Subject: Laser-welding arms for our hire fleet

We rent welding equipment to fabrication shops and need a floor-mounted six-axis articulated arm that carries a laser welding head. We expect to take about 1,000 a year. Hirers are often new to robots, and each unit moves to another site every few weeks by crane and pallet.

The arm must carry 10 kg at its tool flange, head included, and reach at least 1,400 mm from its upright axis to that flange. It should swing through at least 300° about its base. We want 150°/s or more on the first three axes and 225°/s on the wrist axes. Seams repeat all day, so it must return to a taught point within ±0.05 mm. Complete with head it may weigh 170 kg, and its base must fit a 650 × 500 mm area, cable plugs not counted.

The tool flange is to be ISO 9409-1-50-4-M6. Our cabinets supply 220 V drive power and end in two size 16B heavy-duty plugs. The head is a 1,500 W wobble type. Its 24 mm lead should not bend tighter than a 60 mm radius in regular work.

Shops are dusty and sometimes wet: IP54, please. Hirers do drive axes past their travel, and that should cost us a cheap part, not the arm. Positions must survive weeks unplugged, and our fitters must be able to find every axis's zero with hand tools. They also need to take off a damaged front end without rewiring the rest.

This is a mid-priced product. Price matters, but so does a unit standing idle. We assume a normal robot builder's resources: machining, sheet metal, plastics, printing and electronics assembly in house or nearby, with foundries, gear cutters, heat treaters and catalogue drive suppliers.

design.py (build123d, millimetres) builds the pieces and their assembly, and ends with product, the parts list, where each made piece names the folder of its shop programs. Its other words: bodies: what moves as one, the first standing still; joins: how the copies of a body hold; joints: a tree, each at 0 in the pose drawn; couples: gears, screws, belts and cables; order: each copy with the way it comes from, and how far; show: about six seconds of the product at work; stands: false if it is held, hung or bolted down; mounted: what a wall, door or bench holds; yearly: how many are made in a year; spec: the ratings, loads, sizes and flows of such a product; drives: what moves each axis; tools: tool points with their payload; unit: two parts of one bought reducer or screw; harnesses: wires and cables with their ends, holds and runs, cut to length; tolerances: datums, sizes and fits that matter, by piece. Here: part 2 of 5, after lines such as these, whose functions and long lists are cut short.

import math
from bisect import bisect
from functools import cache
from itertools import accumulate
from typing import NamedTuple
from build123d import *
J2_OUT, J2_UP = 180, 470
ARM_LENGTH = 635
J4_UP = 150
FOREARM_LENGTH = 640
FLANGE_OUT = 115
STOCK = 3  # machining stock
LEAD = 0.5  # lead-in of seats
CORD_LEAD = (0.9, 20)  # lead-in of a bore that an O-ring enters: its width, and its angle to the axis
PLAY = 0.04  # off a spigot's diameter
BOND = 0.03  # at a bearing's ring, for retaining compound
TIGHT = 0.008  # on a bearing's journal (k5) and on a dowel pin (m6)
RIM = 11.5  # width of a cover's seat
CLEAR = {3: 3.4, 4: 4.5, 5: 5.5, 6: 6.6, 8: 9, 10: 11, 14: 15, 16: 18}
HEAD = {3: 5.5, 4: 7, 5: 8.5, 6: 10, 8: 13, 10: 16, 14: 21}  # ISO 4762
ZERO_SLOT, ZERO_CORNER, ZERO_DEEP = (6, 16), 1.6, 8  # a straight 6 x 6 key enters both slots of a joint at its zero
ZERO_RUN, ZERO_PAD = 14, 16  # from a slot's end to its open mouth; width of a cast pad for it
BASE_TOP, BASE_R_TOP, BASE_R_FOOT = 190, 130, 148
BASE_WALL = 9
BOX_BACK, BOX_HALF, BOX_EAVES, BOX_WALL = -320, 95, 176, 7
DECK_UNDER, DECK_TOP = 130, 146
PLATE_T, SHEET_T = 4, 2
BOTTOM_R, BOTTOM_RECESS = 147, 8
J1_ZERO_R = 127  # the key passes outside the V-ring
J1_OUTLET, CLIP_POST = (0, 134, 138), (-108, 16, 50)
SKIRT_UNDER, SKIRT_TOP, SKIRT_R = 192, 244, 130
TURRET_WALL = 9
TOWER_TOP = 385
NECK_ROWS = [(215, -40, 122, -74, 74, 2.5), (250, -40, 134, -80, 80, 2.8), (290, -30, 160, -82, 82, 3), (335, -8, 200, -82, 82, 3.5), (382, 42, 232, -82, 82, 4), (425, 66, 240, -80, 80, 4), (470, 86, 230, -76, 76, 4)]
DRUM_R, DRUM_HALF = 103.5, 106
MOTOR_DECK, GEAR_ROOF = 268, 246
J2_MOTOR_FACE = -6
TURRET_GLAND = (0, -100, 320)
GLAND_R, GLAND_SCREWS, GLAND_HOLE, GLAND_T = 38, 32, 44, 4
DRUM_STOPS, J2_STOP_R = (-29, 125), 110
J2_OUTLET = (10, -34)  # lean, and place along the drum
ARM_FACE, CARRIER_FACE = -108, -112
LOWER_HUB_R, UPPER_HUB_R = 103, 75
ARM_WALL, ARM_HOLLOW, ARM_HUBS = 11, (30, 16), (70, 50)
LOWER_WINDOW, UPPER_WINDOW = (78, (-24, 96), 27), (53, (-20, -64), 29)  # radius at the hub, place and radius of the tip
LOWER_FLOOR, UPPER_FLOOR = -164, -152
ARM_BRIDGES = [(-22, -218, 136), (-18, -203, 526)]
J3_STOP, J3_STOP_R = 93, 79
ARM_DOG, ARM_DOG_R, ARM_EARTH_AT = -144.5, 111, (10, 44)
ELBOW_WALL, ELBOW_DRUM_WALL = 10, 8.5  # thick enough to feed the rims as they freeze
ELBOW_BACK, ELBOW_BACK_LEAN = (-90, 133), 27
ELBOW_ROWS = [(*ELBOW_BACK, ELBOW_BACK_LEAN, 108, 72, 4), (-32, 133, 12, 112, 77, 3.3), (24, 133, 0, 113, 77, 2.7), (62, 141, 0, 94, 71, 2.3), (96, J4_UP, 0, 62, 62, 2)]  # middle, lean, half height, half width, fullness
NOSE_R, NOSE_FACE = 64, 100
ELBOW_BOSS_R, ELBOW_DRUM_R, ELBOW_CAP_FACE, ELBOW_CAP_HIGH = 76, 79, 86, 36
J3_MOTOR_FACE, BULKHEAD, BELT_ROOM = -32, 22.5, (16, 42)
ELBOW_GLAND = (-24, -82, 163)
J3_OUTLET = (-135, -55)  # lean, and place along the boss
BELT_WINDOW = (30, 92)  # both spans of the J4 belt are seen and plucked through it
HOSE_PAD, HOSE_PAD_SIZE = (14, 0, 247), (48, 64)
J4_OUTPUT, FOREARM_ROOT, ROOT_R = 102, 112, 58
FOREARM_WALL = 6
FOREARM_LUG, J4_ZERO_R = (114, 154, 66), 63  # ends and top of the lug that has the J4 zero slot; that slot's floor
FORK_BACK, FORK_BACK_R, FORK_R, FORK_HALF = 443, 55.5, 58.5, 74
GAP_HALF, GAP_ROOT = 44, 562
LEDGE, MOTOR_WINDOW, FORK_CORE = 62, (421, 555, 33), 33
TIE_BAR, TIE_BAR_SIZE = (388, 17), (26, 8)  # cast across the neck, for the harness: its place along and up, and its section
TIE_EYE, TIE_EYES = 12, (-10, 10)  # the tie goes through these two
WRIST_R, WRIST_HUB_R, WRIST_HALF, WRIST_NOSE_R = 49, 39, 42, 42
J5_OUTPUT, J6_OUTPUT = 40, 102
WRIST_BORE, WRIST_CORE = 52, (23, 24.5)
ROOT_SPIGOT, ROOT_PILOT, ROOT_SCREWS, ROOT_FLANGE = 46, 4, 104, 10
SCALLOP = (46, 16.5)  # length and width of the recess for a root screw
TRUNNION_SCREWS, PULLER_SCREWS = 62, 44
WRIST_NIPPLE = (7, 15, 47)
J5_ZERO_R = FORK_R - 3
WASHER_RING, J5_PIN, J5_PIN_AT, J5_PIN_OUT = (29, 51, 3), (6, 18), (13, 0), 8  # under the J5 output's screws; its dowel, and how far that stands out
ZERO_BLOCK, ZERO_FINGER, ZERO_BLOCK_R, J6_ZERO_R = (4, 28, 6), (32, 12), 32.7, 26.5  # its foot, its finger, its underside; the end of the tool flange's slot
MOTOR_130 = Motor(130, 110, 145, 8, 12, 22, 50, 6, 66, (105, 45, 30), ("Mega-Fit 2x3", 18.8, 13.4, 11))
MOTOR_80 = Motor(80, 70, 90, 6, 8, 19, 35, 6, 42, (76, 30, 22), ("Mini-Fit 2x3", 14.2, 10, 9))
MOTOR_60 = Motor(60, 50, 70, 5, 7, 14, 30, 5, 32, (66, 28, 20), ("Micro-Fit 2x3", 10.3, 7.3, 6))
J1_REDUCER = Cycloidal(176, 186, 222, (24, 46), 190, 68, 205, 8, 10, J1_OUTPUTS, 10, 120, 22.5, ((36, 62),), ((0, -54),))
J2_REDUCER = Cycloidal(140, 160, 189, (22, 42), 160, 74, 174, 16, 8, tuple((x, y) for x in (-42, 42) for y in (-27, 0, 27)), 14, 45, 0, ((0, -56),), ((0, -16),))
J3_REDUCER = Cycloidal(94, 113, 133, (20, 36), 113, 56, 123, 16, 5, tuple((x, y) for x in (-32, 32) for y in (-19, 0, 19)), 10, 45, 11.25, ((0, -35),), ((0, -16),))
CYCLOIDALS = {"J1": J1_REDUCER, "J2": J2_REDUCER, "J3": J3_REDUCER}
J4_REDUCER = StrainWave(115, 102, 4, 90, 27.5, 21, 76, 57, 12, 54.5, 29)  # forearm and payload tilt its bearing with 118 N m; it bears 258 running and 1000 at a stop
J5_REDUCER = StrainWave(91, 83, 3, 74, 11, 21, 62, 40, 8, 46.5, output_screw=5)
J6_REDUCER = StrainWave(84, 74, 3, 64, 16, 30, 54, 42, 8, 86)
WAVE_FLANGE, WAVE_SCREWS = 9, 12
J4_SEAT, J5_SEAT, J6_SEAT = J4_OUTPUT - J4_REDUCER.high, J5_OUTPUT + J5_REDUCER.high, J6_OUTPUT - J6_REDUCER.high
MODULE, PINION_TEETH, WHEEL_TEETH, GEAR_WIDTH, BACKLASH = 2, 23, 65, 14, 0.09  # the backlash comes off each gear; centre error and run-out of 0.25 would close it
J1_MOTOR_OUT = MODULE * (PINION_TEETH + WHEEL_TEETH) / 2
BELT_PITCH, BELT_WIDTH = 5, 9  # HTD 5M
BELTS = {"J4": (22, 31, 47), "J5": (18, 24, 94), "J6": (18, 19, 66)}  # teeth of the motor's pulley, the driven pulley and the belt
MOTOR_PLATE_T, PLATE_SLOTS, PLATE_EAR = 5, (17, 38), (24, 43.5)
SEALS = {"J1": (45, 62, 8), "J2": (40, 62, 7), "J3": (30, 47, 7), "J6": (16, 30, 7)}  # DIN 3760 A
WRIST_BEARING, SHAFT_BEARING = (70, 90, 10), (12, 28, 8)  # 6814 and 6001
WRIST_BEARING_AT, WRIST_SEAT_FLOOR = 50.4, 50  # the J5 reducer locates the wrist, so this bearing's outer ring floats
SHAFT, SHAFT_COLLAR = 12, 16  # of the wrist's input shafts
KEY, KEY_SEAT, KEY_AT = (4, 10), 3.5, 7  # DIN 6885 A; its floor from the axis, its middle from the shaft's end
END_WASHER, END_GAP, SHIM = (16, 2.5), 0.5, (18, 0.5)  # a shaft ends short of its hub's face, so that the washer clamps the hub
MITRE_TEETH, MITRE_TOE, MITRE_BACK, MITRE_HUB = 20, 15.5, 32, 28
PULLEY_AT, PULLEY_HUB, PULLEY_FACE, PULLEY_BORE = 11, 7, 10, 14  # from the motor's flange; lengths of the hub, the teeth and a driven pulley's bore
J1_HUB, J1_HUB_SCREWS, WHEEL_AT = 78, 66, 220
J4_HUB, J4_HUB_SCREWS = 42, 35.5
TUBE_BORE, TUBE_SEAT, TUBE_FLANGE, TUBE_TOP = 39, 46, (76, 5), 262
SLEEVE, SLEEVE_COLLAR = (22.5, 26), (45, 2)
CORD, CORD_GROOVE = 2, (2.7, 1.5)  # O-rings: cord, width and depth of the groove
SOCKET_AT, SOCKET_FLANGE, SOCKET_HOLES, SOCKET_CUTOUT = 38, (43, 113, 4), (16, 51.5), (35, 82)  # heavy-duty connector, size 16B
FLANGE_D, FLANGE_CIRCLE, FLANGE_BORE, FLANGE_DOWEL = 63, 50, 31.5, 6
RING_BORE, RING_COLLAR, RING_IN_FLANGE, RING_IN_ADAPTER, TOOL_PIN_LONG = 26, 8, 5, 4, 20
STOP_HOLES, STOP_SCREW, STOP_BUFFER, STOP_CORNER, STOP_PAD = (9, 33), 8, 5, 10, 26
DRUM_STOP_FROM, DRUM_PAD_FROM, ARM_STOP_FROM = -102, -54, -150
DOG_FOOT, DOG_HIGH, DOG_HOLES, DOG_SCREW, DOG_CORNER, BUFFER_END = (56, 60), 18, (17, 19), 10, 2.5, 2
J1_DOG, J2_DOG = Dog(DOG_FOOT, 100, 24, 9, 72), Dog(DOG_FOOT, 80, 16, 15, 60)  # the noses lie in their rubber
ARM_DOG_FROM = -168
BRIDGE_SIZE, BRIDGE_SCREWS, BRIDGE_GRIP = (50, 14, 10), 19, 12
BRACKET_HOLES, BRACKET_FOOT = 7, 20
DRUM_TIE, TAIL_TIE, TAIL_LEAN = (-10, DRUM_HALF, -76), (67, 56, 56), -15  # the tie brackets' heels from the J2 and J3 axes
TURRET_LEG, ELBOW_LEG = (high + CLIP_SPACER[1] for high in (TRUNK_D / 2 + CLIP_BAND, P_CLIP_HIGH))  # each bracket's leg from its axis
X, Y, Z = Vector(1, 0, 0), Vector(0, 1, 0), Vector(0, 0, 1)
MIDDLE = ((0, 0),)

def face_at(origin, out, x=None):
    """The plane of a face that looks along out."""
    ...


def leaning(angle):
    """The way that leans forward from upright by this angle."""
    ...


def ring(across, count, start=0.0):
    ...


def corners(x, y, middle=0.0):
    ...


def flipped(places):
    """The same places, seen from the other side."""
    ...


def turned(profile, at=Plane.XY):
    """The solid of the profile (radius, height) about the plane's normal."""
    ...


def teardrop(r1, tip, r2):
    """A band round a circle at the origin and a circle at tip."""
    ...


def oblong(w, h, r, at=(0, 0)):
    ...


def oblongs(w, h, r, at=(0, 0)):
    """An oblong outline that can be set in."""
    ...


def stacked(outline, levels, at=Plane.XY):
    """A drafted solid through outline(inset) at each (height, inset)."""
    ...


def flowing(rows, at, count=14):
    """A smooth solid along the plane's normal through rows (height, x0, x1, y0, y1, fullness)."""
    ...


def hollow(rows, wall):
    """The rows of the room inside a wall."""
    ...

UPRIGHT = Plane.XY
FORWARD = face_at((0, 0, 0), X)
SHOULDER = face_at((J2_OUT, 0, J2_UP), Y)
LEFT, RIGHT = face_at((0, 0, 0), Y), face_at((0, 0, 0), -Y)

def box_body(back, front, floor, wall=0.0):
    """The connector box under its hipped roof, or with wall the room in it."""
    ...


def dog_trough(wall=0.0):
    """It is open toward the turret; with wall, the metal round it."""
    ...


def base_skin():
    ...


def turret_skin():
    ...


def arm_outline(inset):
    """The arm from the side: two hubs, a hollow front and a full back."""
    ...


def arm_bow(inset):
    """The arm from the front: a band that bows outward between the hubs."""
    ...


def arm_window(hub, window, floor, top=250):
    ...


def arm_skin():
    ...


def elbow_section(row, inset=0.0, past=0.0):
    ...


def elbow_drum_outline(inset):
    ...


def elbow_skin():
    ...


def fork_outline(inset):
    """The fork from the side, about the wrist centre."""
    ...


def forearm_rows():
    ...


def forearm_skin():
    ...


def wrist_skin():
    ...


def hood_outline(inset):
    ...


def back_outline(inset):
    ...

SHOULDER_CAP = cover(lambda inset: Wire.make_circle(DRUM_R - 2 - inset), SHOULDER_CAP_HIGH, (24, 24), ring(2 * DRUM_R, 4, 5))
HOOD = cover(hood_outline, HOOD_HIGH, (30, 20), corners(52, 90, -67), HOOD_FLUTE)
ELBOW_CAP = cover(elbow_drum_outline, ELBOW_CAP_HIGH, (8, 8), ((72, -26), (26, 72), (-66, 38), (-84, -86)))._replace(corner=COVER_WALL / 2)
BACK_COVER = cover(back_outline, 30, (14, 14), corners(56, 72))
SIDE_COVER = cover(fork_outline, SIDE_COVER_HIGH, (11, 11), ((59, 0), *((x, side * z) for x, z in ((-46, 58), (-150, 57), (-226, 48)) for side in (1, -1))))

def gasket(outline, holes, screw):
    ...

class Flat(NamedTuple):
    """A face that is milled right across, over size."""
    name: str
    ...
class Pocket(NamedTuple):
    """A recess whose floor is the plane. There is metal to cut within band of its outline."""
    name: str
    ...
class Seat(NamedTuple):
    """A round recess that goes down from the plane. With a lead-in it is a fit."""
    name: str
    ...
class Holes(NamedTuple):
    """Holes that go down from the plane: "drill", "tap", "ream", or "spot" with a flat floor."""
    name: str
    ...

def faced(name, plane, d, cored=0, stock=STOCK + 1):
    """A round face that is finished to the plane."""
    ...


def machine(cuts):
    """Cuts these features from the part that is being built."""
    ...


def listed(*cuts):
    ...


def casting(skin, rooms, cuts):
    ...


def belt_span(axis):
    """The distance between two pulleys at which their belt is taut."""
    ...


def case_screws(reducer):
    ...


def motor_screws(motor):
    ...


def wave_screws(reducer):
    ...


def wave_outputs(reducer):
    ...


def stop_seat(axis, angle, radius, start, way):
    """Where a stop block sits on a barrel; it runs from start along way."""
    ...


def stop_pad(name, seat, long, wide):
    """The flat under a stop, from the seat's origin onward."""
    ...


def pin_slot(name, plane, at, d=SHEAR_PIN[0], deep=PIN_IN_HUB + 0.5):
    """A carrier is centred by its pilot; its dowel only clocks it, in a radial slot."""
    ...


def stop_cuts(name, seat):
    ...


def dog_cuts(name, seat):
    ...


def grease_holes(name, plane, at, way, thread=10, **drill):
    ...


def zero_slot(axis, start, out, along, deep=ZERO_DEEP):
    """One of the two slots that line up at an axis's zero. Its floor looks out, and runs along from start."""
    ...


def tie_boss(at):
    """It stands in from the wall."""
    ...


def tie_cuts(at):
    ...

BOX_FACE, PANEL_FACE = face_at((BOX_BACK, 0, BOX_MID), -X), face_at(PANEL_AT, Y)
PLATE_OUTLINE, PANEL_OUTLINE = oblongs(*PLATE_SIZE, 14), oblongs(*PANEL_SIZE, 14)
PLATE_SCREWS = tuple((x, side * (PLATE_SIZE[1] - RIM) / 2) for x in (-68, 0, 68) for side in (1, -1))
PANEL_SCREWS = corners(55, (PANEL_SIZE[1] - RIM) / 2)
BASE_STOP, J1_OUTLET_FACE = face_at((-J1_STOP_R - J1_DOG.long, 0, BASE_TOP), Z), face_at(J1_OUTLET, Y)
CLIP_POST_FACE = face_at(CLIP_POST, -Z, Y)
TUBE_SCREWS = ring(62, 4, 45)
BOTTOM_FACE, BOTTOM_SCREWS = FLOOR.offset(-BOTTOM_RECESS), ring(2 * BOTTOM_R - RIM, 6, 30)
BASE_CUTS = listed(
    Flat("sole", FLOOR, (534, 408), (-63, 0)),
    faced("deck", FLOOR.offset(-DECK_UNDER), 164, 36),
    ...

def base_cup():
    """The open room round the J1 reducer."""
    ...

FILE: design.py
@cache
def base_room():
    """Under the deck and in the connector box, with the openings that lead out."""
    low, high, roof = BASE_R_FOOT - BASE_WALL, BASE_R_TOP + 7 - BASE_WALL, DECK_UNDER - STOCK
    back, front, sill = BOX_BACK + 15, -142, BOTTOM_RECESS + 17
    with BuildPart() as room:
        add(box_body(back, front, BOX_WALL, BOX_WALL) - dog_trough(BOX_WALL + STOCK))
        add(stacked(oblongs(J1_DOG.long, DOG_FOOT[1], 6, (J1_DOG.long / 2, 0)), [(-28, 0), (-6, -6)], BASE_STOP), mode=Mode.SUBTRACT)  # keeps the J1 stop's holes blind
        add(stacked(oblongs(150, roof - 22, 16, (0, roof / 2)), [(front - 10, 0), (-90, 1)], FORWARD))
        add(turned([(0, 0), (BOTTOM_R + 13, 0), (BOTTOM_R + 7, sill), (0, sill)]), mode=Mode.SUBTRACT)  # carries the bottom plate's seat past the box
        add(turned([(0, -30), (low - 6, -30), (low - 3, -STOCK), (low - 3, 16), (low - 1, 30), (high, roof - 8), (high - 8, roof), (20, roof), (18, DECK_TOP + 28), (0, DECK_TOP + 28)]))
        add(turned([(0, CLIP_POST[2] - DECK_UNDER), (15, CLIP_POST[2] - DECK_UNDER), (10, STOCK), (0, STOCK)], CLIP_POST_FACE), mode=Mode.SUBTRACT)
        add(stacked(PLATE_OUTLINE, [(-20, RIM + 1), (26, RIM)], BOX_FACE))
        add(stacked(PANEL_OUTLINE, [(-20, RIM + 1), (24, RIM)], PANEL_FACE))
    return room.part


def make_base():
    return casting(base_skin(), [base_cup(), base_room()], BASE_CUTS)


# ---------------------------------------------------------------- turret

SKIRT_FACE, DECK, HOOD_FACE = face_at((0, 0, SKIRT_UNDER), -Z), UPRIGHT.offset(MOTOR_DECK), UPRIGHT.offset(TOWER_TOP)
J1_MOTOR_SEAT, J2_MOTOR_SEAT = face_at((-J1_MOTOR_OUT, 0, MOTOR_DECK), Z), SHOULDER.offset(J2_MOTOR_FACE)
DRUM_MOUTH, CAP_FACE = face_at((J2_OUT, -DRUM_HALF, J2_UP), -Y), SHOULDER.offset(DRUM_HALF)
J2_RECESS = J2_REDUCER.flange_at[1] + CARRIER_FACE + DRUM_HALF
TURRET_GLAND_FACE, GLAND_HOLES = face_at(TURRET_GLAND, -Y), ring(2 * GLAND_SCREWS, 4, 45)
NIPPLE_FACE = face_at((SKIRT_R + 14, 0, 226), X)
DRUM_STOP_SEATS = [stop_seat(SHOULDER.origin, angle, J2_STOP_R, DRUM_STOP_FROM, Y) for angle in DRUM_STOPS]
J2_OUTLET_FACE = stop_seat(SHOULDER.origin, J2_OUTLET[0], DRUM_R - 1, J2_OUTLET[1], Y)
DRUM_TIE_AT = face_at(SHOULDER.origin + DRUM_TIE, X, Y)
TURRET_CUTS = listed(
    Flat("skirt", SKIRT_FACE, (288, 264), (11, 0), 6),
    Seat("J1 case seat", SKIRT_FACE, J1_REDUCER.spigot, 24, 140, *CORD_LEAD),
    Seat("J1 seal seat", face_at((0, 0, GEAR_ROOF - 2), -Z), SEALS["J1"][1], SEALS["J1"][2] + 2, 36, LEAD),
    Holes("J1 case", SKIRT_FACE, case_screws(J1_REDUCER), 10, 21, "tap"),
    Pocket("hood seat", HOOD_FACE, lambda inset: hood_outline(inset - 6), 6, 22),
    Pocket("deck", DECK, oblongs(178, 134, 21, (-66, 0)), 4, 67),
    Seat("J1 motor O-ring", J1_MOTOR_SEAT, MOTOR_130.pilot + 2 * CORD_GROOVE[0], CORD_GROOVE[1]),
    Seat("J1 motor pilot", J1_MOTOR_SEAT.offset(-CORD_GROOVE[1]), MOTOR_130.pilot, 6 - CORD_GROOVE[1], 0, LEAD),
    Seat("pinion room", J1_MOTOR_SEAT.offset(-6), 56, 48),
    Seat("cable way", face_at((0, 0, GEAR_ROOF + 8), -Z), 47, 18, 36, datum=True),
    Holes("J1 motor", J1_MOTOR_SEAT, motor_screws(MOTOR_130), 8, 15.5, "tap"),
    Holes("bracket", DECK, tuple((side * BRACKET_HOLES, TURRET_LEG + BRACKET_FOOT) for side in (1, -1)), 5, 12, "tap"),
    Holes("hood", HOOD_FACE, HOOD.holes, 4, 9.5, "tap"),
    zero_slot("J2", (J2_OUT, 12 - DRUM_HALF, J2_UP + DRUM_R - 4.5), Z, -Y, 3),
    faced("drum mouth", DRUM_MOUTH, 234, 180),
    Seat("J2 flange room", DRUM_MOUTH, J2_REDUCER.flange + 2, J2_RECESS, 152),
    Seat("J2 case seat", DRUM_MOUTH.offset(-J2_RECESS), J2_REDUCER.spigot, 34, 146, *CORD_LEAD),
    Seat("J2 input way", (-J2_MOTOR_SEAT).offset(25), 46, 29, 34, datum=True),
    Holes("J2 case", DRUM_MOUTH.offset(-J2_RECESS), case_screws(J2_REDUCER), 8, 17.5, "tap"),
    faced("gland seat", TURRET_GLAND_FACE, 84),
    Holes("gland hole", TURRET_GLAND_FACE, MIDDLE, GLAND_HOLE, 48, "spot"),
    Holes("gland", TURRET_GLAND_FACE, GLAND_HOLES, 4, 9.5, "tap"),
    faced("cap seat", CAP_FACE, 208, 176),
    Pocket("J2 motor seat", J2_MOTOR_SEAT, oblongs(MOTOR_130.frame + 4, MOTOR_130.frame + 4, 21), STOCK + 1, 56),
    Seat("J2 motor pilot", J2_MOTOR_SEAT, MOTOR_130.pilot, 6, 34, LEAD),
    Seat("J2 seal seat", J2_MOTOR_SEAT.offset(-6), SEALS["J2"][1], SEALS["J2"][2] + 1, 34, LEAD),
    Holes("J2 motor", J2_MOTOR_SEAT, motor_screws(MOTOR_130), 8, 15.5, "tap"),
    Holes("cap", CAP_FACE, SHOULDER_CAP.holes, 4, 9.5, "tap"),
    *tie_cuts(DRUM_TIE_AT),
    zero_slot("J1", (0, J1_ZERO_R, SKIRT_UNDER + ZERO_RUN), Y, -Z, 4),
    Holes("nipple seat", NIPPLE_FACE.offset(10), MIDDLE, 16, 10, "spot"),
    grease_holes("nipple", NIPPLE_FACE, MIDDLE, 75),
    grease_holes("J2 outlet", J2_OUTLET_FACE.offset(1), MIDDLE, 31, 11, point=118),
    *(stop_pad(f"{name} J2 stop", stop_seat(SHOULDER.origin, angle, J2_STOP_R, DRUM_PAD_FROM + 2, -Y), 58, STOP_PAD) for name, angle in zip(("upper", "lower"), DRUM_STOPS)),
    *stop_cuts("upper J2 stop", DRUM_STOP_SEATS[0]), *stop_cuts("lower J2 stop", DRUM_STOP_SEATS[1]),
)


@cache
def turret_room():
    """Round both motors, in the neck between them, and in both gear rooms."""
    inner, mouth, floor = DRUM_R - 1 - TURRET_WALL, DRUM_R - 2 - RIM, J2_MOTOR_FACE + STOCK
    with BuildPart() as room:
        add(flowing(hollow(NECK_ROWS, TURRET_WALL)[1:], UPRIGHT, 12))
        split(bisect_by=DECK.offset(-6))
        add(stacked(hood_outline, [(MOTOR_DECK - 10, 4), (MOTOR_DECK + STOCK + 1, 7)]), mode=Mode.SUBTRACT)
        add(turned([(0, -120), (DRUM_R - 1, -120), (DRUM_R - 1, -44), (inner - 3, -32), (inner - 3, floor), (0, floor)], SHOULDER), mode=Mode.SUBTRACT)
        add(turned([(0, -140), (94, -140), (92, -73), (77, -73), (76, -34), (72, -30), (18, -30), (18, floor), (inner - 4, floor), (inner, floor + 4),
                    (inner, 84), (mouth, 90), (mouth + 0.8, 140), (0, 140)], SHOULDER))
        add(stacked(hood_outline, [(MOTOR_DECK + STOCK, 13), (MOTOR_DECK + 7, TURRET_WALL), (TOWER_TOP - 20, TURRET_WALL), (TOWER_TOP - 15, RIM), (TOWER_TOP + 30, RIM)]))
        add(turned([(0, SKIRT_UNDER - 30), (92, SKIRT_UNDER - 30), (92, SKIRT_UNDER + 21), (73, SKIRT_UNDER + 21), (72, GEAR_ROOF - 6), (68, GEAR_ROOF - 2),
                    (19, GEAR_ROOF - 2), (19, MOTOR_DECK + 10), (0, MOTOR_DECK + 10)]))
        add(tie_boss(DRUM_TIE_AT), mode=Mode.SUBTRACT)
    return room.part


def make_turret():
    return casting(turret_skin(), [turret_room()], TURRET_CUTS)


# ---------------------------------------------------------------- upper arm

HUB_FACES = [face_at((0, ARM_FACE, z), Y) for z in (0, ARM_LENGTH)]
HUB_FLOORS = [face_at((0, LOWER_FLOOR, 0), -Y), face_at((0, UPPER_FLOOR, ARM_LENGTH), -Y)]
ARM_DOG_SEAT, ARM_STOP_SEAT = stop_seat((0, 0, 0), ARM_DOG, ARM_DOG_R, ARM_DOG_FROM, Y), stop_seat((0, 0, ARM_LENGTH), J3_STOP, J3_STOP_R, ARM_STOP_FROM, Y)
ARM_BRIDGE_SEATS = [face_at(at, Y) for at in ARM_BRIDGES]
BRIDGE_HOLES = ((BRIDGE_SCREWS, 0), (-BRIDGE_SCREWS, 0))


def bridge_cuts(name, seat):
    """Two sunk screws go in through the wall that a tie bridge hangs from."""
    heads = (-seat).offset(BRIDGE_GRIP)
    return Holes(f"{name} heads", heads.offset(9), BRIDGE_HOLES, 10, 9, "spot"), Holes(name, heads, BRIDGE_HOLES, CLEAR[5], BRIDGE_GRIP + 1)


def screw_rows(axis):
    """Where the two rows of a hub's screws lie, and the places in one row."""
    across, along = CYCLOIDALS[axis].outputs[-1]
    return ((-across, 0), (across, 0)), ((0, -along), (0, 0), (0, along))


def hub_cuts(axis, face, floor):
    """A hub's seat on its carrier, with its dowel, its screws and its grease inlet."""
    reducer, seat, through = CYCLOIDALS[axis], ARM_FACE - CARRIER_FACE, CARRIER_FACE - floor.origin.Y + 1
    return (Seat(f"{axis} carrier seat", face, reducer.carrier, seat, 0, LEAD), pin_slot(f"{axis} carrier", face.offset(-seat), *flipped(reducer.pin)),
            Holes(f"{axis} carrier", floor, reducer.outputs, CLEAR[reducer.output_screw], through), grease_holes(f"{axis} inlet", floor, reducer.grease, through))


ARM_CUTS = listed(
    faced("lower hub", HUB_FACES[0], 250), faced("upper hub", HUB_FACES[1], 172), faced("lower floor", HUB_FLOORS[0], 130), faced("upper floor", HUB_FLOORS[1], 97),
    *hub_cuts("J2", HUB_FACES[0], HUB_FLOORS[0]), *hub_cuts("J3", HUB_FACES[1], HUB_FLOORS[1]),
    Holes("earth", HUB_FLOORS[0], (ARM_EARTH_AT,), 5, 10.5, "tap"),
    zero_slot("J2", (0, ARM_FACE - ZERO_DEEP, LOWER_HUB_R - 6.5), Y, Z), zero_slot("J3", (6.5 - UPPER_HUB_R, ARM_FACE - ZERO_DEEP, ARM_LENGTH), Y, -X),
    *bridge_cuts("lower bridge", ARM_BRIDGE_SEATS[0]), *bridge_cuts("upper bridge", ARM_BRIDGE_SEATS[1]),
    stop_pad("J2 stop", ARM_DOG_SEAT.shift_origin(ARM_DOG_SEAT.origin - Y * 4), 68, DOG_FOOT[1] + 4), *dog_cuts("J2 stop", ARM_DOG_SEAT),
    stop_pad("J3 stop", ARM_STOP_SEAT.shift_origin(ARM_STOP_SEAT.origin - Y * 6), 52, STOP_PAD), *stop_cuts("J3 stop", ARM_STOP_SEAT),
)


@cache
def arm_room():
    """The cable way up the arm, and the windows over both hubs."""
    with BuildPart() as room:
        add(stacked(arm_outline, [(80, ARM_WALL - 0.5), (255, ARM_WALL + 3)], RIGHT))
        add(arm_bow(ARM_WALL), mode=Mode.INTERSECT)
        fillet([e for f in room.faces() if abs(f.normal_at().Y) > 0.5 for e in f.edges()], 5)
        split(bisect_by=UPRIGHT.offset(ARM_HOLLOW[0]))
        split(bisect_by=UPRIGHT.offset(ARM_LENGTH - ARM_HOLLOW[1]), keep=Keep.BOTTOM)
        for floor, reach in zip(HUB_FLOORS, ARM_HUBS):
            add(stacked(oblongs(240, 2 * reach, 6), [(-70, -8), (STOCK, 0)], floor), mode=Mode.SUBTRACT)
        for seat in ARM_BRIDGE_SEATS:
            add(stacked(oblongs(BRIDGE_SIZE[0] + 4, BRIDGE_SIZE[1] + 4, 3), [(-20, -8), (0, 0)], seat), mode=Mode.SUBTRACT)
        add(arm_window(0, LOWER_WINDOW, LOWER_FLOOR))
        add(arm_window(ARM_LENGTH, UPPER_WINDOW, UPPER_FLOOR))
    return room.part


def make_upper_arm():
    return casting(arm_skin(), [arm_room()], ARM_CUTS)


# ---------------------------------------------------------------- elbow housing

BOSS_MOUTH, ELBOW_CAP_SEAT, J3_MOTOR_SEAT = RIGHT.offset(DRUM_HALF), LEFT.offset(ELBOW_CAP_FACE), face_at((0, J3_MOTOR_FACE, 0), Y, leaning(-45))
J3_RECESS = J3_REDUCER.flange_at[1] + CARRIER_FACE + DRUM_HALF
NOSE, BULKHEAD_FACE = face_at((NOSE_FACE, 0, J4_UP), X), face_at((BULKHEAD, 0, J4_UP), -X, Z)
BACK_FACE = face_at((ELBOW_BACK[0], 0, ELBOW_BACK[1]), leaning(ELBOW_BACK_LEAN - 90), leaning(ELBOW_BACK_LEAN))
ELBOW_GLAND_FACE, HOSE_FACE = face_at(ELBOW_GLAND, -Y), face_at(HOSE_PAD, Z, Y)
HOSE_CLIP_SCREW = ((18, -4),)
TAIL_TIE_AT = face_at(leaning(TAIL_LEAN) * TAIL_TIE[0] + Y * TAIL_TIE[1] + leaning(TAIL_LEAN - 90) * TAIL_TIE[2], -leaning(TAIL_LEAN), Y)
J3_OUTLET_FACE = stop_seat((0, 0, 0), J3_OUTLET[0], ELBOW_BOSS_R + 0.5, J3_OUTLET[1], Y)
ELBOW_CUTS = listed(
    faced("boss mouth", BOSS_MOUTH, 190, 124),
    Seat("J3 flange room", BOSS_MOUTH, J3_REDUCER.flange + 1, J3_RECESS, 104),
    Seat("J3 case seat", BOSS_MOUTH.offset(-J3_RECESS), J3_REDUCER.spigot, 23, 62, *CORD_LEAD),
    Seat("J3 input way", (-J3_MOTOR_SEAT).offset(21), 35, 25, 24, datum=True),
    Holes("J3 case", BOSS_MOUTH.offset(-J3_RECESS), case_screws(J3_REDUCER), J3_REDUCER.screw, 11, "tap"),
    zero_slot("J3", (5.5 - ELBOW_BOSS_R, ZERO_DEEP - DRUM_HALF, 0), -Y, -X),
    faced("gland seat", ELBOW_GLAND_FACE, 84),
    Holes("gland hole", ELBOW_GLAND_FACE, MIDDLE, GLAND_HOLE, 22, "spot"),
    Holes("gland", ELBOW_GLAND_FACE, GLAND_HOLES, 4, 9.5, "tap"),
    Pocket("cap seat", ELBOW_CAP_SEAT, lambda inset: elbow_drum_outline(inset - 2), STOCK + 1, 18),
    faced("J3 motor seat", J3_MOTOR_SEAT, 108, 24),
    Seat("J3 motor pilot", J3_MOTOR_SEAT, MOTOR_80.pilot, 4, 24, LEAD),
    Seat("J3 seal seat", J3_MOTOR_SEAT.offset(-4), SEALS["J3"][1], SEALS["J3"][2] + 1, 24, LEAD),
    Holes("J3 motor", J3_MOTOR_SEAT, motor_screws(MOTOR_80), 6, 14, "tap"),
    Holes("cap", ELBOW_CAP_SEAT, ELBOW_CAP.holes, 4, 9.5, "tap"),
    *tie_cuts(TAIL_TIE_AT),
    faced("nose", NOSE, 142, 104, 6),
    zero_slot("J4", (NOSE_FACE - ZERO_DEEP, 0, J4_UP + J4_ZERO_R - ZERO_CORNER), X, Z),
    Seat("J4 flange room", NOSE, J4_REDUCER.flange + 1, NOSE_FACE - J4_SEAT, 82),
    Seat("J4 reducer seat", NOSE.offset(J4_SEAT - NOSE_FACE), J4_REDUCER.body, 29, 64, LEAD),
    Holes("J4 reducer", NOSE.offset(J4_SEAT - NOSE_FACE), wave_screws(J4_REDUCER), 4, 9, "tap"),
    Flat("hose pad", HOSE_FACE, (HOSE_PAD_SIZE[1] + 6, HOSE_PAD_SIZE[0] + 6), stock=STOCK),
    Holes("hose clip", HOSE_FACE, HOSE_CLIP_SCREW, 6, 16, "tap"),
    Flat("back", BACK_FACE, (224, 152), stock=6),
    Holes("back cover", BACK_FACE, BACK_COVER.holes, 4, 9.5, "tap"),
    Pocket("motor plate seat", BULKHEAD_FACE, oblongs(66, 91, 13, (-belt_span("J4"), 0)), 3, 33, 6),
    Pocket("bracket seat", BULKHEAD_FACE, oblongs(34, 38, 6, (37, 0)), 3, 17, 6),
    Holes("motor screw reliefs", BULKHEAD_FACE, tuple((x - belt_span("J4"), y) for x, y in motor_screws(MOTOR_60)), 10, 1.5, "spot"),
    Holes("motor plate", BULKHEAD_FACE, corners(*PLATE_SLOTS, -belt_span("J4")), 5, 10, "tap"),
    Holes("bracket", BULKHEAD_FACE, tuple((ELBOW_LEG + BRACKET_FOOT, side * BRACKET_HOLES) for side in (1, -1)), 5, 12, "tap"),
    grease_holes("J3 outlet", J3_OUTLET_FACE.offset(1), MIDDLE, 24, 11, point=118),
)


@cache
def elbow_room():
    """Round both motors and the belt, and the seats of both reducers as they are cored."""
    floor = J3_MOTOR_FACE + STOCK
    with BuildPart() as room:
        add(Solid.make_loft([elbow_section(row, ELBOW_WALL) for row in ELBOW_ROWS]))
        split(bisect_by=BACK_FACE.offset(-14), keep=Keep.BOTTOM)
        split(bisect_by=BULKHEAD_FACE.offset(-BELT_ROOM[1]))
        add(stacked(oblongs(300, 200, 0), [(-BELT_ROOM[0], 0), (2, 0)], BULKHEAD_FACE), mode=Mode.SUBTRACT)
        add(turned([(0, -120), (ELBOW_DRUM_R, -120), (ELBOW_DRUM_R, 120), (0, 120)], LEFT).split(BULKHEAD_FACE, Keep.BOTTOM), mode=Mode.SUBTRACT)
        add(turned([(0, -120), (ELBOW_BOSS_R, -120), (ELBOW_BOSS_R, -59), (66, -57), (59, -47), (52, -42), (52, floor), (0, floor)], LEFT), mode=Mode.SUBTRACT)
        mouth = BACK_FACE * back_outline(RIM)
        add(Solid.make_loft([mouth.translate(BACK_FACE.z_dir * 32), mouth, BACK_FACE.offset(-20) * Pos(5, 0) * back_outline(RIM + 5)], ruled=True))
        add(stacked(elbow_drum_outline, [(floor, 14), (floor + 5, ELBOW_DRUM_WALL), (ELBOW_CAP_FACE - 20, ELBOW_DRUM_WALL), (ELBOW_CAP_FACE - 15, RIM), (ELBOW_CAP_FACE + 30, RIM - 0.8)], LEFT))
        add(turned([(0, -135), (65.5, -135), (64, -79), (53.5, -79), (53, -56), (36, -56), (32, -52), (13, -52), (13, floor + 3), (0, floor + 3)], LEFT))
        add(stacked(lambda i: teardrop(32 - i, (-belt_span("J4"), 0), 25 - i), [(-34, 0), (6, 0)], BULKHEAD_FACE))
        add(stacked(oblongs(*BELT_WINDOW, 10, (-5, 0)), [(-20, 0), (6, 0)], BULKHEAD_FACE))
        add(turned([(0, -46), (42, -46), (42, -16), (55, -16), (55, 30), (0, 30)], NOSE))
        add(tie_boss(TAIL_TIE_AT), mode=Mode.SUBTRACT)
    return room.part


def make_elbow_housing():
    return casting(elbow_skin(), [elbow_room()], ELBOW_CUTS)


# ---------------------------------------------------------------- forearm and wrist housing

ROOT_FACE, ROOT_HOLES = face_at((FOREARM_ROOT, 0, 0), -X), ring(ROOT_SCREWS, 8, 22.5)
FORK_FACES = {side: face_at((FOREARM_LENGTH, way * FORK_HALF, 0), Y * way) for side, way in (("left", 1), ("right", -1))}
LEDGES = {side: face.offset(LEDGE - FORK_HALF) for side, face in FORK_FACES.items()}


def scallops(name, out):
    """Room for two root screws. The neck lies inside their circle, so that a long bit reaches them."""
    heads, (high, across), (long, wide) = FOREARM_ROOT + ROOT_FLANGE, ROOT_HOLES[0], SCALLOP
    for k, side in enumerate((1, -1), 1):
        yield Pocket(f"{name} scallop {k}", face_at(out * (high - 5.5), out), oblongs(long, wide, 3.2, (heads + long / 2, side * across)), 16, wide / 2, 3.2)


def fork_cuts(side, axis):
    face, ledge = FORK_FACES[side], LEDGES[side]
    return (Flat(f"{side} cover seat", face, (316, 122), (-97, 0)),
            Pocket(f"{side} belt room", ledge, lambda inset: fork_outline(RIM - 0.5 + inset), FORK_HALF - LEDGE, 44),
            Holes(f"{side} cover", face, SIDE_COVER.holes, 4, 9.5, "tap"),
            Holes(f"{axis} motor plate", ledge, corners(*PLATE_SLOTS, -belt_span(axis)), 5, 10, "tap"),
            *scallops(side, face.z_dir))


J5_FLANGE_SEAT = FORK_FACES["left"].offset(J5_SEAT - WAVE_FLANGE - FORK_HALF)

FOREARM_CUTS = listed(
    *fork_cuts("left", "J5"),
    Seat("J5 flange room", LEDGES["left"], J5_REDUCER.flange + 1, LEDGE - J5_SEAT + WAVE_FLANGE, 64),
    Seat("J5 reducer seat", J5_FLANGE_SEAT, J5_REDUCER.body, 9, 64, LEAD),
    Holes("J5 reducer", J5_FLANGE_SEAT, wave_screws(J5_REDUCER), 3, 9, "tap"),
    *fork_cuts("right", "J6"),
    Seat("bearing seat", LEDGES["right"], WRIST_BEARING[1] + BOND, LEDGE - WRIST_SEAT_FLOOR, 64, LEAD),
    Seat("trunnion way", FORK_FACES["right"].offset(WRIST_SEAT_FLOOR - FORK_HALF), 85, 7, 64),
    *scallops("top", Z), *scallops("bottom", -Z),
    zero_slot("J4", (FOREARM_LUG[0] + ZERO_RUN, 0, J4_ZERO_R), Z, -X, 5), zero_slot("J5", (FOREARM_LENGTH, GAP_HALF + ZERO_RUN, -J5_ZERO_R), -Z, -Y, 3),
    faced("root", ROOT_FACE, 116, 36, 6),
    Seat("root seat", ROOT_FACE, ROOT_SPIGOT, ROOT_PILOT + SLEEVE_COLLAR[1] + 0.3, 36, LEAD),
    Holes("root screws", ROOT_FACE, ROOT_HOLES, CLEAR[6], ROOT_FLANGE + 1),
)


@cache
def forearm_room():
    """The bore of the neck, the motors' bay, and the belt rooms as they are cored."""
    back, front, half = MOTOR_WINDOW
    bore = [(x, -wide, wide, -high, high, n) for x, wide, high, n in ((80, 20, 20, 2), (125, 20, 20, 2), (175, 31, 31, 2), (235, 35, 35, 2))]
    with BuildPart() as room:
        add(flowing(bore + hollow(forearm_rows(), FOREARM_WALL)[4:7] + [(432, -50, 50, -45, 45, 4)], FORWARD, 16))
        extrude(RIGHT * Face(oblong(*TIE_BAR_SIZE, 4, TIE_BAR)), FORK_HALF, both=True, mode=Mode.SUBTRACT)
        with Locations(*((TIE_BAR[0], y, TIE_BAR[1]) for y in TIE_EYES)):
            Cylinder(TIE_EYE / 2, 2 * TIE_BAR_SIZE[1])
        add(stacked(oblongs(front - back + 1, 96, 8, ((front + back) / 2, 0)), [(-48, 4), (-44, 0), (44, 0), (48, 4)], LEFT))
        extrude(LEFT * Face(oblong(front - back, 2 * half, 5, ((front + back) / 2, 0))), FORK_HALF, both=True)
        for face, axis in zip(FORK_FACES.values(), ("J5", "J6")):
            add(stacked(fork_outline, [(LEDGE - FORK_HALF + STOCK, RIM + 2.5), (26, RIM + 2.5)], face))
            notch = oblong(21, 86, 4, (-belt_span(axis), 0))  # lets the motor's sockets pass
            extrude(face.offset(-32) * Face(notch), 34, dir=face.z_dir)
        add(turned([(0, -FORK_HALF), (FORK_CORE, -FORK_HALF), (FORK_CORE, FORK_HALF), (0, FORK_HALF)], face_at((FOREARM_LENGTH, 0, 0), Y)))
    return room.part


def make_forearm():
    return casting(forearm_skin(), [forearm_room()], FOREARM_CUTS)


WRIST_LEFT, WRIST_RIGHT, WRIST_NOSE = LEFT.offset(WRIST_HALF), RIGHT.offset(WRIST_HALF), FORWARD.offset(J6_SEAT)
WRIST_WEB = 9
WRIST_INLET, WRIST_OUTLET = face_at(WRIST_NIPPLE, Z), face_at(Vector(WRIST_NIPPLE) * -1, -Z)
WRIST_CUTS = listed(
    faced("left face", WRIST_LEFT, 82),
    Seat("J5 output seat", WRIST_LEFT, J5_REDUCER.output, WRIST_HALF - J5_OUTPUT, 0, LEAD),
    Holes("J5 output", LEFT.offset(J5_OUTPUT), wave_outputs(J5_REDUCER), CLEAR[J5_REDUCER.output_screw], WRIST_WEB + 4),
    pin_slot("J5 output", LEFT.offset(J5_OUTPUT), J5_PIN_AT, J5_PIN[0], WRIST_WEB + 0.5),
    faced("right face", WRIST_RIGHT, 82, 42),
    Seat("trunnion seat", WRIST_RIGHT, WRIST_BORE, WRIST_HALF + J5_OUTPUT - WRIST_WEB, 0, *CORD_LEAD),
    Holes("trunnion", WRIST_RIGHT, ring(TRUNNION_SCREWS, 6, 30), 4, 9, "tap"),
    faced("nose", WRIST_NOSE, 88, 46),
    Seat("J6 reducer seat", WRIST_NOSE, J6_REDUCER.body, J6_REDUCER.depth + 1, 46, *CORD_LEAD),
    Holes("J6 reducer", WRIST_NOSE, wave_screws(J6_REDUCER), 3, 8.5, "tap"),
    zero_slot("J5", (0, WRIST_HALF - 2 - ZERO_RUN, -J5_ZERO_R), -Z, Y, 5),
    *(cut for name, face in (("inlet", WRIST_INLET), ("outlet", WRIST_OUTLET)) for cut in (Holes(f"{name} seat", face.offset(3), MIDDLE, 14, 3, "spot"), grease_holes(name, face, MIDDLE, 25))),
)


@cache
def wrist_room():
    across, along = WRIST_CORE
    with BuildPart() as room:
        add(turned([(0, -28), (across - 3, -28), (across, -25), (across, 66), (0, 66)], RIGHT))
        add(turned([(0, 0), (20, 0), (along, 12), (along, 96), (0, 96)], face_at((0, 0, 0), X, Z)))
    return room.part


def make_wrist_housing():
    return casting(wrist_skin(), [wrist_room()], WRIST_CUTS)


# ---------------------------------------------------------------- turned pieces

def broken(*profile):
    """The anticlockwise profile (radius, height) with a lead-in chamfer on each outside corner."""
    points, result = [Vector(*p) for p in profile], []
    for before, at, after in zip(points[-1:] + points, points, points[1:] + points[:1]):
        come, go = at - before, after - at
        sharp = come.normalized().cross(go.normalized()).Z > 0.9 and at.X > 0 and min(come.length, go.length) > 2 * LEAD
        result += [at - come.normalized() * LEAD, at + go.normalized() * LEAD] if sharp else [at]
    return [(p.X, p.Y) for p in result]


def spigot(bore):
    """The radius that slips into this bore."""
    return (bore - PLAY) / 2


def cord_groove(across, height):
    """The groove of an O-ring on a spigot."""
    wide, deep = CORD_GROOVE
    return turned([(across / 2 - deep, height - wide / 2), (across / 2 + 1, height - wide / 2), (across / 2 + 1, height + wide / 2), (across / 2 - deep, height + wide / 2)])


def lathed(profile, cuts=None):
    with BuildPart() as piece:
        with BuildSketch(Plane.XZ):
            Polygon(*profile, align=None)
        revolve(axis=Axis.Z)
        machine(cuts or {})
    return piece.part


def sunk(name, plane, at, screw, deep, through):
    """Counterbored holes for cap screws."""
    return Holes(f"{name} heads", plane, at, HEAD[screw] + 0.5, deep, "spot"), Holes(name, plane.offset(-deep), at, CLEAR[screw], through - deep + 0.5)


TUBE_CORD = 8
TUBE_PROFILE = broken((TUBE_BORE / 2 + 3, -TUBE_FLANGE[1]), (TUBE_FLANGE[0] / 2, -TUBE_FLANGE[1]), (TUBE_FLANGE[0] / 2, 0), (spigot(TUBE_SEAT), 0),
                      (spigot(TUBE_SEAT), DECK_TOP - DECK_UNDER), (SEALS["J1"][0] / 2, DECK_TOP - DECK_UNDER + 2), (SEALS["J1"][0] / 2, TUBE_TOP - DECK_UNDER - 3),
                      (SEALS["J1"][0] / 2 - 1, TUBE_TOP - DECK_UNDER), (TUBE_BORE / 2 + 1, TUBE_TOP - DECK_UNDER), (TUBE_BORE / 2, TUBE_TOP - DECK_UNDER - 3), (TUBE_BORE / 2, 0))
TUBE_CUTS = listed(Holes("screws", (-UPRIGHT).offset(TUBE_FLANGE[1]), TUBE_SCREWS, CLEAR[5], TUBE_FLANGE[1] + 0.5))


def make_cable_tube():
    """Leads the harness through the J1 reducer and keeps the grease from it"""
    with BuildPart() as tube:
        add(lathed(TUBE_PROFILE, TUBE_CUTS))
        add(cord_groove(TUBE_SEAT, TUBE_CORD), mode=Mode.SUBTRACT)
    return tube.part


def flank(teeth, radius, backlash=BACKLASH):
    """Half the angle that an involute tooth spans at this radius."""
    pitch, pressure = MODULE * teeth / 2, math.radians(20)
    roll = math.acos(min(pitch * math.cos(pressure) / radius, 1))
    return (math.pi * MODULE / 2 - backlash) / (2 * pitch) + math.tan(pressure) - pressure - math.tan(roll) + roll


def tooth_gap(teeth):
    """The gap next to the tooth that lies on X."""
    pitch = MODULE * teeth / 2
    root, tip = pitch - 1.25 * MODULE, pitch + MODULE + 0.2
    foot = max(root + 0.3, pitch * math.cos(math.radians(20)))
    radii = [root, *(foot + (tip - foot) * (k / 5) ** 1.5 for k in range(6))]
    low, high = ([Vector(r, 0).rotate(Axis.Z, 180 / teeth + side * (180 / teeth - math.degrees(flank(teeth, r)))) for r in radii] for side in (-1, 1))
    return Face(Wire([Edge.make_line(high[0], low[0]), Edge.make_line(*low[:2]), Edge.make_spline(low[1:]), Edge.make_line(low[-1], high[-1]), Edge.make_spline(high[:0:-1]), Edge.make_line(high[1], high[0])]))


def spur_gear(profile, teeth, wide, cuts):
    """No machine here grinds flanks: they are hobbed to size, and only their skin is hardened, which hardly moves them"""
    with BuildPart() as gear:
        add(lathed(profile, cuts))
        with BuildSketch():
            with PolarLocations(0, teeth):
                add(tooth_gap(teeth))
        extrude(amount=wide, mode=Mode.SUBTRACT)
    return gear.part


PILOT = 2  # depth of the recess that centres a wheel or flange
WHEEL_TIP, PINION_TIP = (MODULE * (teeth + 2) / 2 for teeth in (WHEEL_TEETH, PINION_TEETH))
WHEEL_PROFILE = broken((J1_HUB / 2, 0), (WHEEL_TIP, 0), (WHEEL_TIP, GEAR_WIDTH), (25, GEAR_WIDTH), (25, PILOT), (J1_HUB / 2, PILOT))
WHEEL_CUTS = listed(Holes("hub screws", UPRIGHT.offset(GEAR_WIDTH), ring(J1_HUB_SCREWS, 6), CLEAR[5], GEAR_WIDTH))
PINION_WIDE, PINION_HUB, PINION_LONG = GEAR_WIDTH + 2, 19.5, 31
PINION_PROFILE = broken((MOTOR_130.shaft / 2, 0), (PINION_TIP, 0), (PINION_TIP, PINION_WIDE), (PINION_HUB, PINION_WIDE), (PINION_HUB, PINION_LONG), (MOTOR_130.shaft / 2, PINION_LONG))
PINION_SCREW = face_at((PINION_HUB, 0, 24), X)


def key_top(motor):
    """How far the DIN 6885 key of a motor's shaft stands from its axis."""
    return (motor.shaft + motor.key - 1) / 2


def keyway(motor, length):
    return Solid.make_box(key_top(motor) + 0.3, motor.key, length, Plane(origin=(0, -motor.key / 2, 0)))


def make_centre_gear():
    """Drives the J1 reducer's hollow input"""
    return spur_gear(WHEEL_PROFILE, WHEEL_TEETH, GEAR_WIDTH, WHEEL_CUTS)


def make_pinion():
    """Keyed to the J1 motor"""
    with BuildPart() as pinion:
        add(spur_gear(PINION_PROFILE, PINION_TEETH, PINION_WIDE, listed(Holes("set screw", PINION_SCREW, MIDDLE, 5, 9))))
        add(keyway(MOTOR_130, PINION_LONG), mode=Mode.SUBTRACT)
    return pinion.part


J4_FLANGE_T, J4_GRIP = FOREARM_ROOT - J4_OUTPUT, 4.5
J4_FLANGE_PROFILE = broken((J4_REDUCER.output / 2, -1.5), (ROOT_R, -1.5), (ROOT_R, J4_FLANGE_T), (spigot(ROOT_SPIGOT), J4_FLANGE_T), (spigot(ROOT_SPIGOT), J4_FLANGE_T + ROOT_PILOT),
                           (SLEEVE[1] / 2, J4_FLANGE_T + ROOT_PILOT), (SLEEVE[1] / 2, 0), (J4_REDUCER.output / 2, 0))
J4_FLANGE_CUTS = listed(*sunk("output screws", UPRIGHT.offset(J4_FLANGE_T), wave_outputs(J4_REDUCER), 4, J4_FLANGE_T - J4_GRIP, J4_FLANGE_T),
                        Holes("forearm screws", UPRIGHT.offset(J4_FLANGE_T), ROOT_HOLES, 6, J4_FLANGE_T + 4, "tap"))


def make_j4_flange():
    return lathed(J4_FLANGE_PROFILE, J4_FLANGE_CUTS)


SLEEVE_LONG, SLEEVE_DRAFT, SLEEVE_R = 86, 1.6, SLEEVE[1] / 2 - 0.1
SLEEVE_OUTSIDE = [(SLEEVE_R - SLEEVE_DRAFT, -SLEEVE_LONG), (SLEEVE_R, -0.4), (SLEEVE_R + 0.4, 0), (SLEEVE_COLLAR[0] / 2 - 0.1, 0), (SLEEVE_COLLAR[0] / 2, SLEEVE_COLLAR[1])]
SLEEVE_INSIDE = [(SLEEVE[0] / 2 + 1.5, SLEEVE_COLLAR[1]), (SLEEVE[0] / 2, 0), (SLEEVE[0] / 2 - SLEEVE_DRAFT, -SLEEVE_LONG)]


def make_cable_sleeve():
    """Keeps the harness off the fast hollow shaft of J4. Its collar is shut in between flange and forearm"""
    return lathed(SLEEVE_OUTSIDE + SLEEVE_INSIDE)


BELT_LAND, BELT_BACK, TOOTH_DEEP, TOOTH_WIDE = 0.57, 1.17, 2.16, 3.3  # HTD 5M: from the pitch line; the pulley's groove


def pitch_radius(teeth):
    return teeth * BELT_PITCH / (2 * math.pi)


def pulley_grooves(teeth, low, high):
    """The grooves of a pulley; one lies on X."""
    tip = pitch_radius(teeth) - BELT_LAND
    return Pocket("grooves", UPRIGHT.offset(low), oblongs(2 * TOOTH_DEEP + 2, TOOTH_WIDE, 1.5, (tip + 1, 0)), high - low, 1.5, 1.6, teeth)


J4_PULLEY_LONG, J4_PULLEY_TIP = PULLEY_FACE + 2, pitch_radius(BELTS["J4"][1]) - BELT_LAND
J4_PULLEY_PROFILE = broken((J4_HUB / 2, -PILOT), (26, -PILOT), (26, 0.9), (J4_PULLEY_TIP, 0.9), (J4_PULLEY_TIP, J4_PULLEY_LONG), (J4_REDUCER.bore / 2, J4_PULLEY_LONG), (J4_REDUCER.bore / 2, 0), (J4_HUB / 2, 0))
J4_PULLEY_CUTS = listed(Holes("hub screws", UPRIGHT.offset(J4_PULLEY_LONG), ring(J4_HUB_SCREWS, 6), CLEAR[3], J4_PULLEY_LONG + 0.5), pulley_grooves(BELTS["J4"][1], 1, J4_PULLEY_LONG))


def make_j4_pulley():
    """On the hollow input of J4"""
    return lathed(J4_PULLEY_PROFILE, J4_PULLEY_CUTS)


# Trunnion, cross shaft and spacer are measured from the wrist centre, to the right.
TRUNNION_IN, TRUNNION_OUT, TRUNNION_END, WRIST_PULLEY = MITRE_BACK - 1, 65, 68, LEDGE + PULLEY_AT
SHAFT_BEARINGS, BEARING_FLOAT, TRUNNION_CORD = (42, TRUNNION_END - SHAFT_BEARING[2]), 0.3, TRUNNION_IN + 4.5
SEAL_SEAT, SEAL_FLOOR, BEARING_FLOOR = SEALS["J6"][1] / 2, SHAFT_BEARINGS[0] - 0.5, SHAFT_BEARINGS[0] + SHAFT_BEARING[2]
TRUNNION_SEAT, TRUNNION_R, TRUNNION_HEAD = (SHAFT_BEARING[1] + BOND) / 2, (WRIST_BEARING[0] - BOND) / 2, WRIST_BEARING_AT + WRIST_BEARING[2]
TRUNNION_PROFILE = broken((SEAL_SEAT + 0.5, TRUNNION_IN), (spigot(WRIST_BORE), TRUNNION_IN), (spigot(WRIST_BORE), WRIST_HALF), (TRUNNION_R, WRIST_HALF),
                          (TRUNNION_R, TRUNNION_HEAD), (38, TRUNNION_HEAD), (38, TRUNNION_OUT), (18, TRUNNION_OUT), (18, TRUNNION_END), (TRUNNION_SEAT, TRUNNION_END),
                          (TRUNNION_SEAT, SHAFT_BEARINGS[1] - BEARING_FLOAT), (12, SHAFT_BEARINGS[1] - BEARING_FLOAT), (12, BEARING_FLOOR), (TRUNNION_SEAT, BEARING_FLOOR),
                          (TRUNNION_SEAT, SEAL_FLOOR), (SEAL_SEAT, SEAL_FLOOR), (SEAL_SEAT, TRUNNION_IN + 2))
TRUNNION_CUTS = listed(Holes("screws", UPRIGHT.offset(TRUNNION_OUT), WRIST_CUTS["trunnion"].at, CLEAR[4], TRUNNION_OUT - WRIST_HALF + 0.5),
                       Holes("puller", UPRIGHT.offset(TRUNNION_OUT), ring(PULLER_SCREWS, 2), 5, 10, "tap"))


def make_trunnion():
    """Carries the wrist in its right bearing, and the cross shaft of J6, whose seal keeps the grease from bearings and belt. Two screws draw it out"""
    with BuildPart() as trunnion:
        add(lathed(TRUNNION_PROFILE, TRUNNION_CUTS))
        add(cord_groove(WRIST_BORE, TRUNNION_CORD), mode=Mode.SUBTRACT)
    return trunnion.part


def keyed_end(name, end):
    """The key's seat and the thread for the end screw, at the end of a wrist shaft."""
    wide, long = KEY
    seat = face_at(end.from_local_coords((KEY_SEAT, 0, -KEY_AT)), X, Z)
    return Pocket(f"{name} key seat", seat, oblongs(long, wide, wide / 2 - 0.1), SHAFT / 2 - KEY_SEAT, wide / 2, wide / 2), Holes(f"{name} screw", end, MIDDLE, 4, 9, "tap")


def hub_keyway(length):
    return Solid.make_box(KEY_SEAT + KEY[0] + 0.3, KEY[0], length, Plane(origin=(0, -KEY[0] / 2, 0)))


SHAFT_IN, SHAFT_OUT, MITRE_SHOULDER = MITRE_TOE + END_GAP, WRIST_PULLEY + PULLEY_BORE - END_GAP, MITRE_BACK + SHIM[1]
JOURNAL = SHAFT + TIGHT
LAND_FROM = MITRE_SHOULDER + 2  # the seal runs on the collar, which has a lead-in for its lip
SHAFT_PROFILE = broken((0, SHAFT_IN), (SHAFT / 2, SHAFT_IN), (SHAFT / 2, MITRE_SHOULDER), (SHAFT_COLLAR / 2 - 1, MITRE_SHOULDER), (SHAFT_COLLAR / 2, LAND_FROM), (SHAFT_COLLAR / 2, SHAFT_BEARINGS[0]),
                       (JOURNAL / 2, SHAFT_BEARINGS[0]), (JOURNAL / 2, TRUNNION_END), (SHAFT / 2, TRUNNION_END + 1), (SHAFT / 2, SHAFT_OUT), (0, SHAFT_OUT))
SHAFT_CUTS = listed(*keyed_end("gear", -UPRIGHT.offset(SHAFT_IN)), *keyed_end("pulley", UPRIGHT.offset(SHAFT_OUT)))


def make_cross_shaft():
    """Takes J6's drive along the J5 axis, from the belt to the mitre gears"""
    return lathed(SHAFT_PROFILE, SHAFT_CUTS)


def spacer_profile(low, high):
    return broken((SHAFT / 2 + 0.1, low), (SHAFT_COLLAR / 2 + 0.4, low), (SHAFT_COLLAR / 2 + 0.4, high), (SHAFT / 2 + 0.1, high))


SPACER_PROFILE, BEARING_SPACER_PROFILE = spacer_profile(TRUNNION_END, WRIST_PULLEY), spacer_profile(BEARING_FLOOR, SHAFT_BEARINGS[1])


def make_spacer():
    """Between the cross shaft's outer bearing and its pulley"""
    return lathed(SPACER_PROFILE)


def make_bearing_spacer():
    """Takes the end screw's force from one inner ring to the other, past the balls"""
    return lathed(BEARING_SPACER_PROFILE)


FLANGE_T, FLANGE_GRIP = FLANGE_OUT - J6_OUTPUT, 8.5
FLANGE_SCREWS, FLANGE_PIN = ring(FLANGE_CIRCLE, 4, 45), ((FLANGE_CIRCLE / 2, 0),)
FLANGE_PROFILE = broken((J6_REDUCER.output / 2, -PILOT), (FLANGE_D / 2, -PILOT), (FLANGE_D / 2, FLANGE_T), (FLANGE_BORE / 2, FLANGE_T), (FLANGE_BORE / 2, 0), (J6_REDUCER.output / 2, 0))
FLANGE_CUTS = listed(*sunk("output screws", UPRIGHT.offset(FLANGE_T), wave_outputs(J6_REDUCER), 4, FLANGE_T - FLANGE_GRIP, FLANGE_T),
                     Holes("tool screws", UPRIGHT.offset(FLANGE_T), FLANGE_SCREWS, 6, 8.5, "tap"), Holes("dowel", UPRIGHT.offset(FLANGE_T), FLANGE_PIN, FLANGE_DOWEL, 7, "ream"),
                     zero_slot("J6", (0, J6_ZERO_R, FLANGE_T - ZERO_DEEP), Z, Y))


def make_tool_flange():
    """ISO 9409-1-50-4-M6."""
    return lathed(FLANGE_PROFILE, FLANGE_CUTS)


RING_R = (FLANGE_BORE - BOND) / 2
RING_PROFILE = broken((RING_BORE / 2, -RING_IN_FLANGE), (RING_R, -RING_IN_FLANGE), (RING_R, 0), (FLANGE_D / 2, 0), (FLANGE_D / 2, RING_COLLAR), (RING_R, RING_COLLAR),
                      (RING_R, RING_COLLAR + RING_IN_ADAPTER - 0.5), (RING_BORE / 2, RING_COLLAR + RING_IN_ADAPTER - 0.5))
RING_CUTS = listed(Holes("screws", UPRIGHT.offset(RING_COLLAR), FLANGE_SCREWS + FLANGE_PIN, CLEAR[6], RING_COLLAR + 0.5))


def make_centring_ring():
    """Lies between the adapter plate and the flange, ISO 9409-1-50-4-M6, with a spigot in each. Screws and dowel pass through its collar."""
    return lathed(RING_PROFILE, RING_CUTS)


# ---------------------------------------------------------------- pieces cut from sheet and plate

def pierced(outline, *rows, windows=()):
    """A flat shape with rows (diameter, places) of holes."""
    with BuildSketch() as flat:
        add(Face(outline))
        for window in windows:
            add(Face(window), mode=Mode.SUBTRACT)
        for d, places in rows:
            with Locations(*places):
                Circle(d / 2, mode=Mode.SUBTRACT)
    return flat.face()


def plate(flat, thick, cuts=None):
    with BuildPart() as piece:
        extrude(flat, thick, dir=Z)
        machine(cuts or {})
    return piece.part


def rounded(points, r, keep=0):
    """A polygon with round corners, but for its first few."""
    sharp = Face(Wire.make_polygon(points))
    return sharp.fillet_2d(r, [v for v in sharp.vertices() if all(math.dist((v.X, v.Y), p) > 0.01 for p in points[:keep])]).outer_wire()


def make_plate_gasket():
    return gasket(PLATE_OUTLINE, PLATE_SCREWS, 5)


def bottom_outline(inset):
    return Wire.make_circle(BOTTOM_R - inset)


def make_bottom_gasket():
    return gasket(bottom_outline, BOTTOM_SCREWS, 4)


def bottom_flat():
    return pierced(bottom_outline(0), (CLEAR[4], BOTTOM_SCREWS))


def make_bottom_plate():
    """Shuts the cable room from below"""
    return plate(bottom_flat(), SHEET_T)


def make_panel_gasket():
    return gasket(PANEL_OUTLINE, PANEL_SCREWS, 5)


SOCKET_SCREWS = corners(*SOCKET_HOLES, SOCKET_AT) + corners(*SOCKET_HOLES, -SOCKET_AT)
TRAY_FACE, TRAY_FOOT, CLINCH_HOLE = 8, 16, 6.4
TRAY_SCREWS = ((TRAY_FACE - TRAY_FOOT, 40), (TRAY_FACE - TRAY_FOOT, -40))
CONNECTOR_CUTS = listed(Holes("sockets", UPRIGHT.offset(PLATE_T), SOCKET_SCREWS, 4, PLATE_T + 2, "tap"))


def connector_flat():
    return pierced(PLATE_OUTLINE(0), (CLEAR[5], PLATE_SCREWS + TRAY_SCREWS), windows=[oblong(*SOCKET_CUTOUT, 2, (side * SOCKET_AT, 0)) for side in (1, -1)])


def make_connector_plate():
    return plate(connector_flat(), PLATE_T, CONNECTOR_CUTS)


def panel_flat():
    return pierced(PANEL_OUTLINE(0), (CLEAR[5], PANEL_SCREWS))


def make_side_panel():
    return plate(panel_flat(), SHEET_T)


def gland_outline(inset):
    return Wire.make_circle(GLAND_R - inset)


def make_gland_gasket():
    return gasket(gland_outline, GLAND_HOLES, 4)


def gland_flat():
    return pierced(gland_outline(0), (CLEAR[4], GLAND_HOLES), (32.5, MIDDLE))


def make_gland_plate():
    return plate(gland_flat(), GLAND_T)


MOTOR_PLATE_CUTS = listed(Holes("motor", UPRIGHT.offset(MOTOR_PLATE_T), motor_screws(MOTOR_60), 5, MOTOR_PLATE_T + 2, "tap"))


def motor_plate_flat():
    half, (ear, tip) = MOTOR_60.frame / 2, PLATE_EAR
    outline = rounded([(half, -half), (half, half), (ear, tip), (-ear, tip), (-half, half), (-half, -half), (-ear, -tip), (ear, -tip)], 5)
    return pierced(outline, (MOTOR_60.pilot + 0.3, MIDDLE), windows=[oblong(CLEAR[5] + 4, CLEAR[5], 2.7, at) for at in corners(*PLATE_SLOTS)])


def make_motor_plate():
    """Slides in its slots to tighten a belt"""
    return plate(motor_plate_flat(), MOTOR_PLATE_T, MOTOR_PLATE_CUTS)
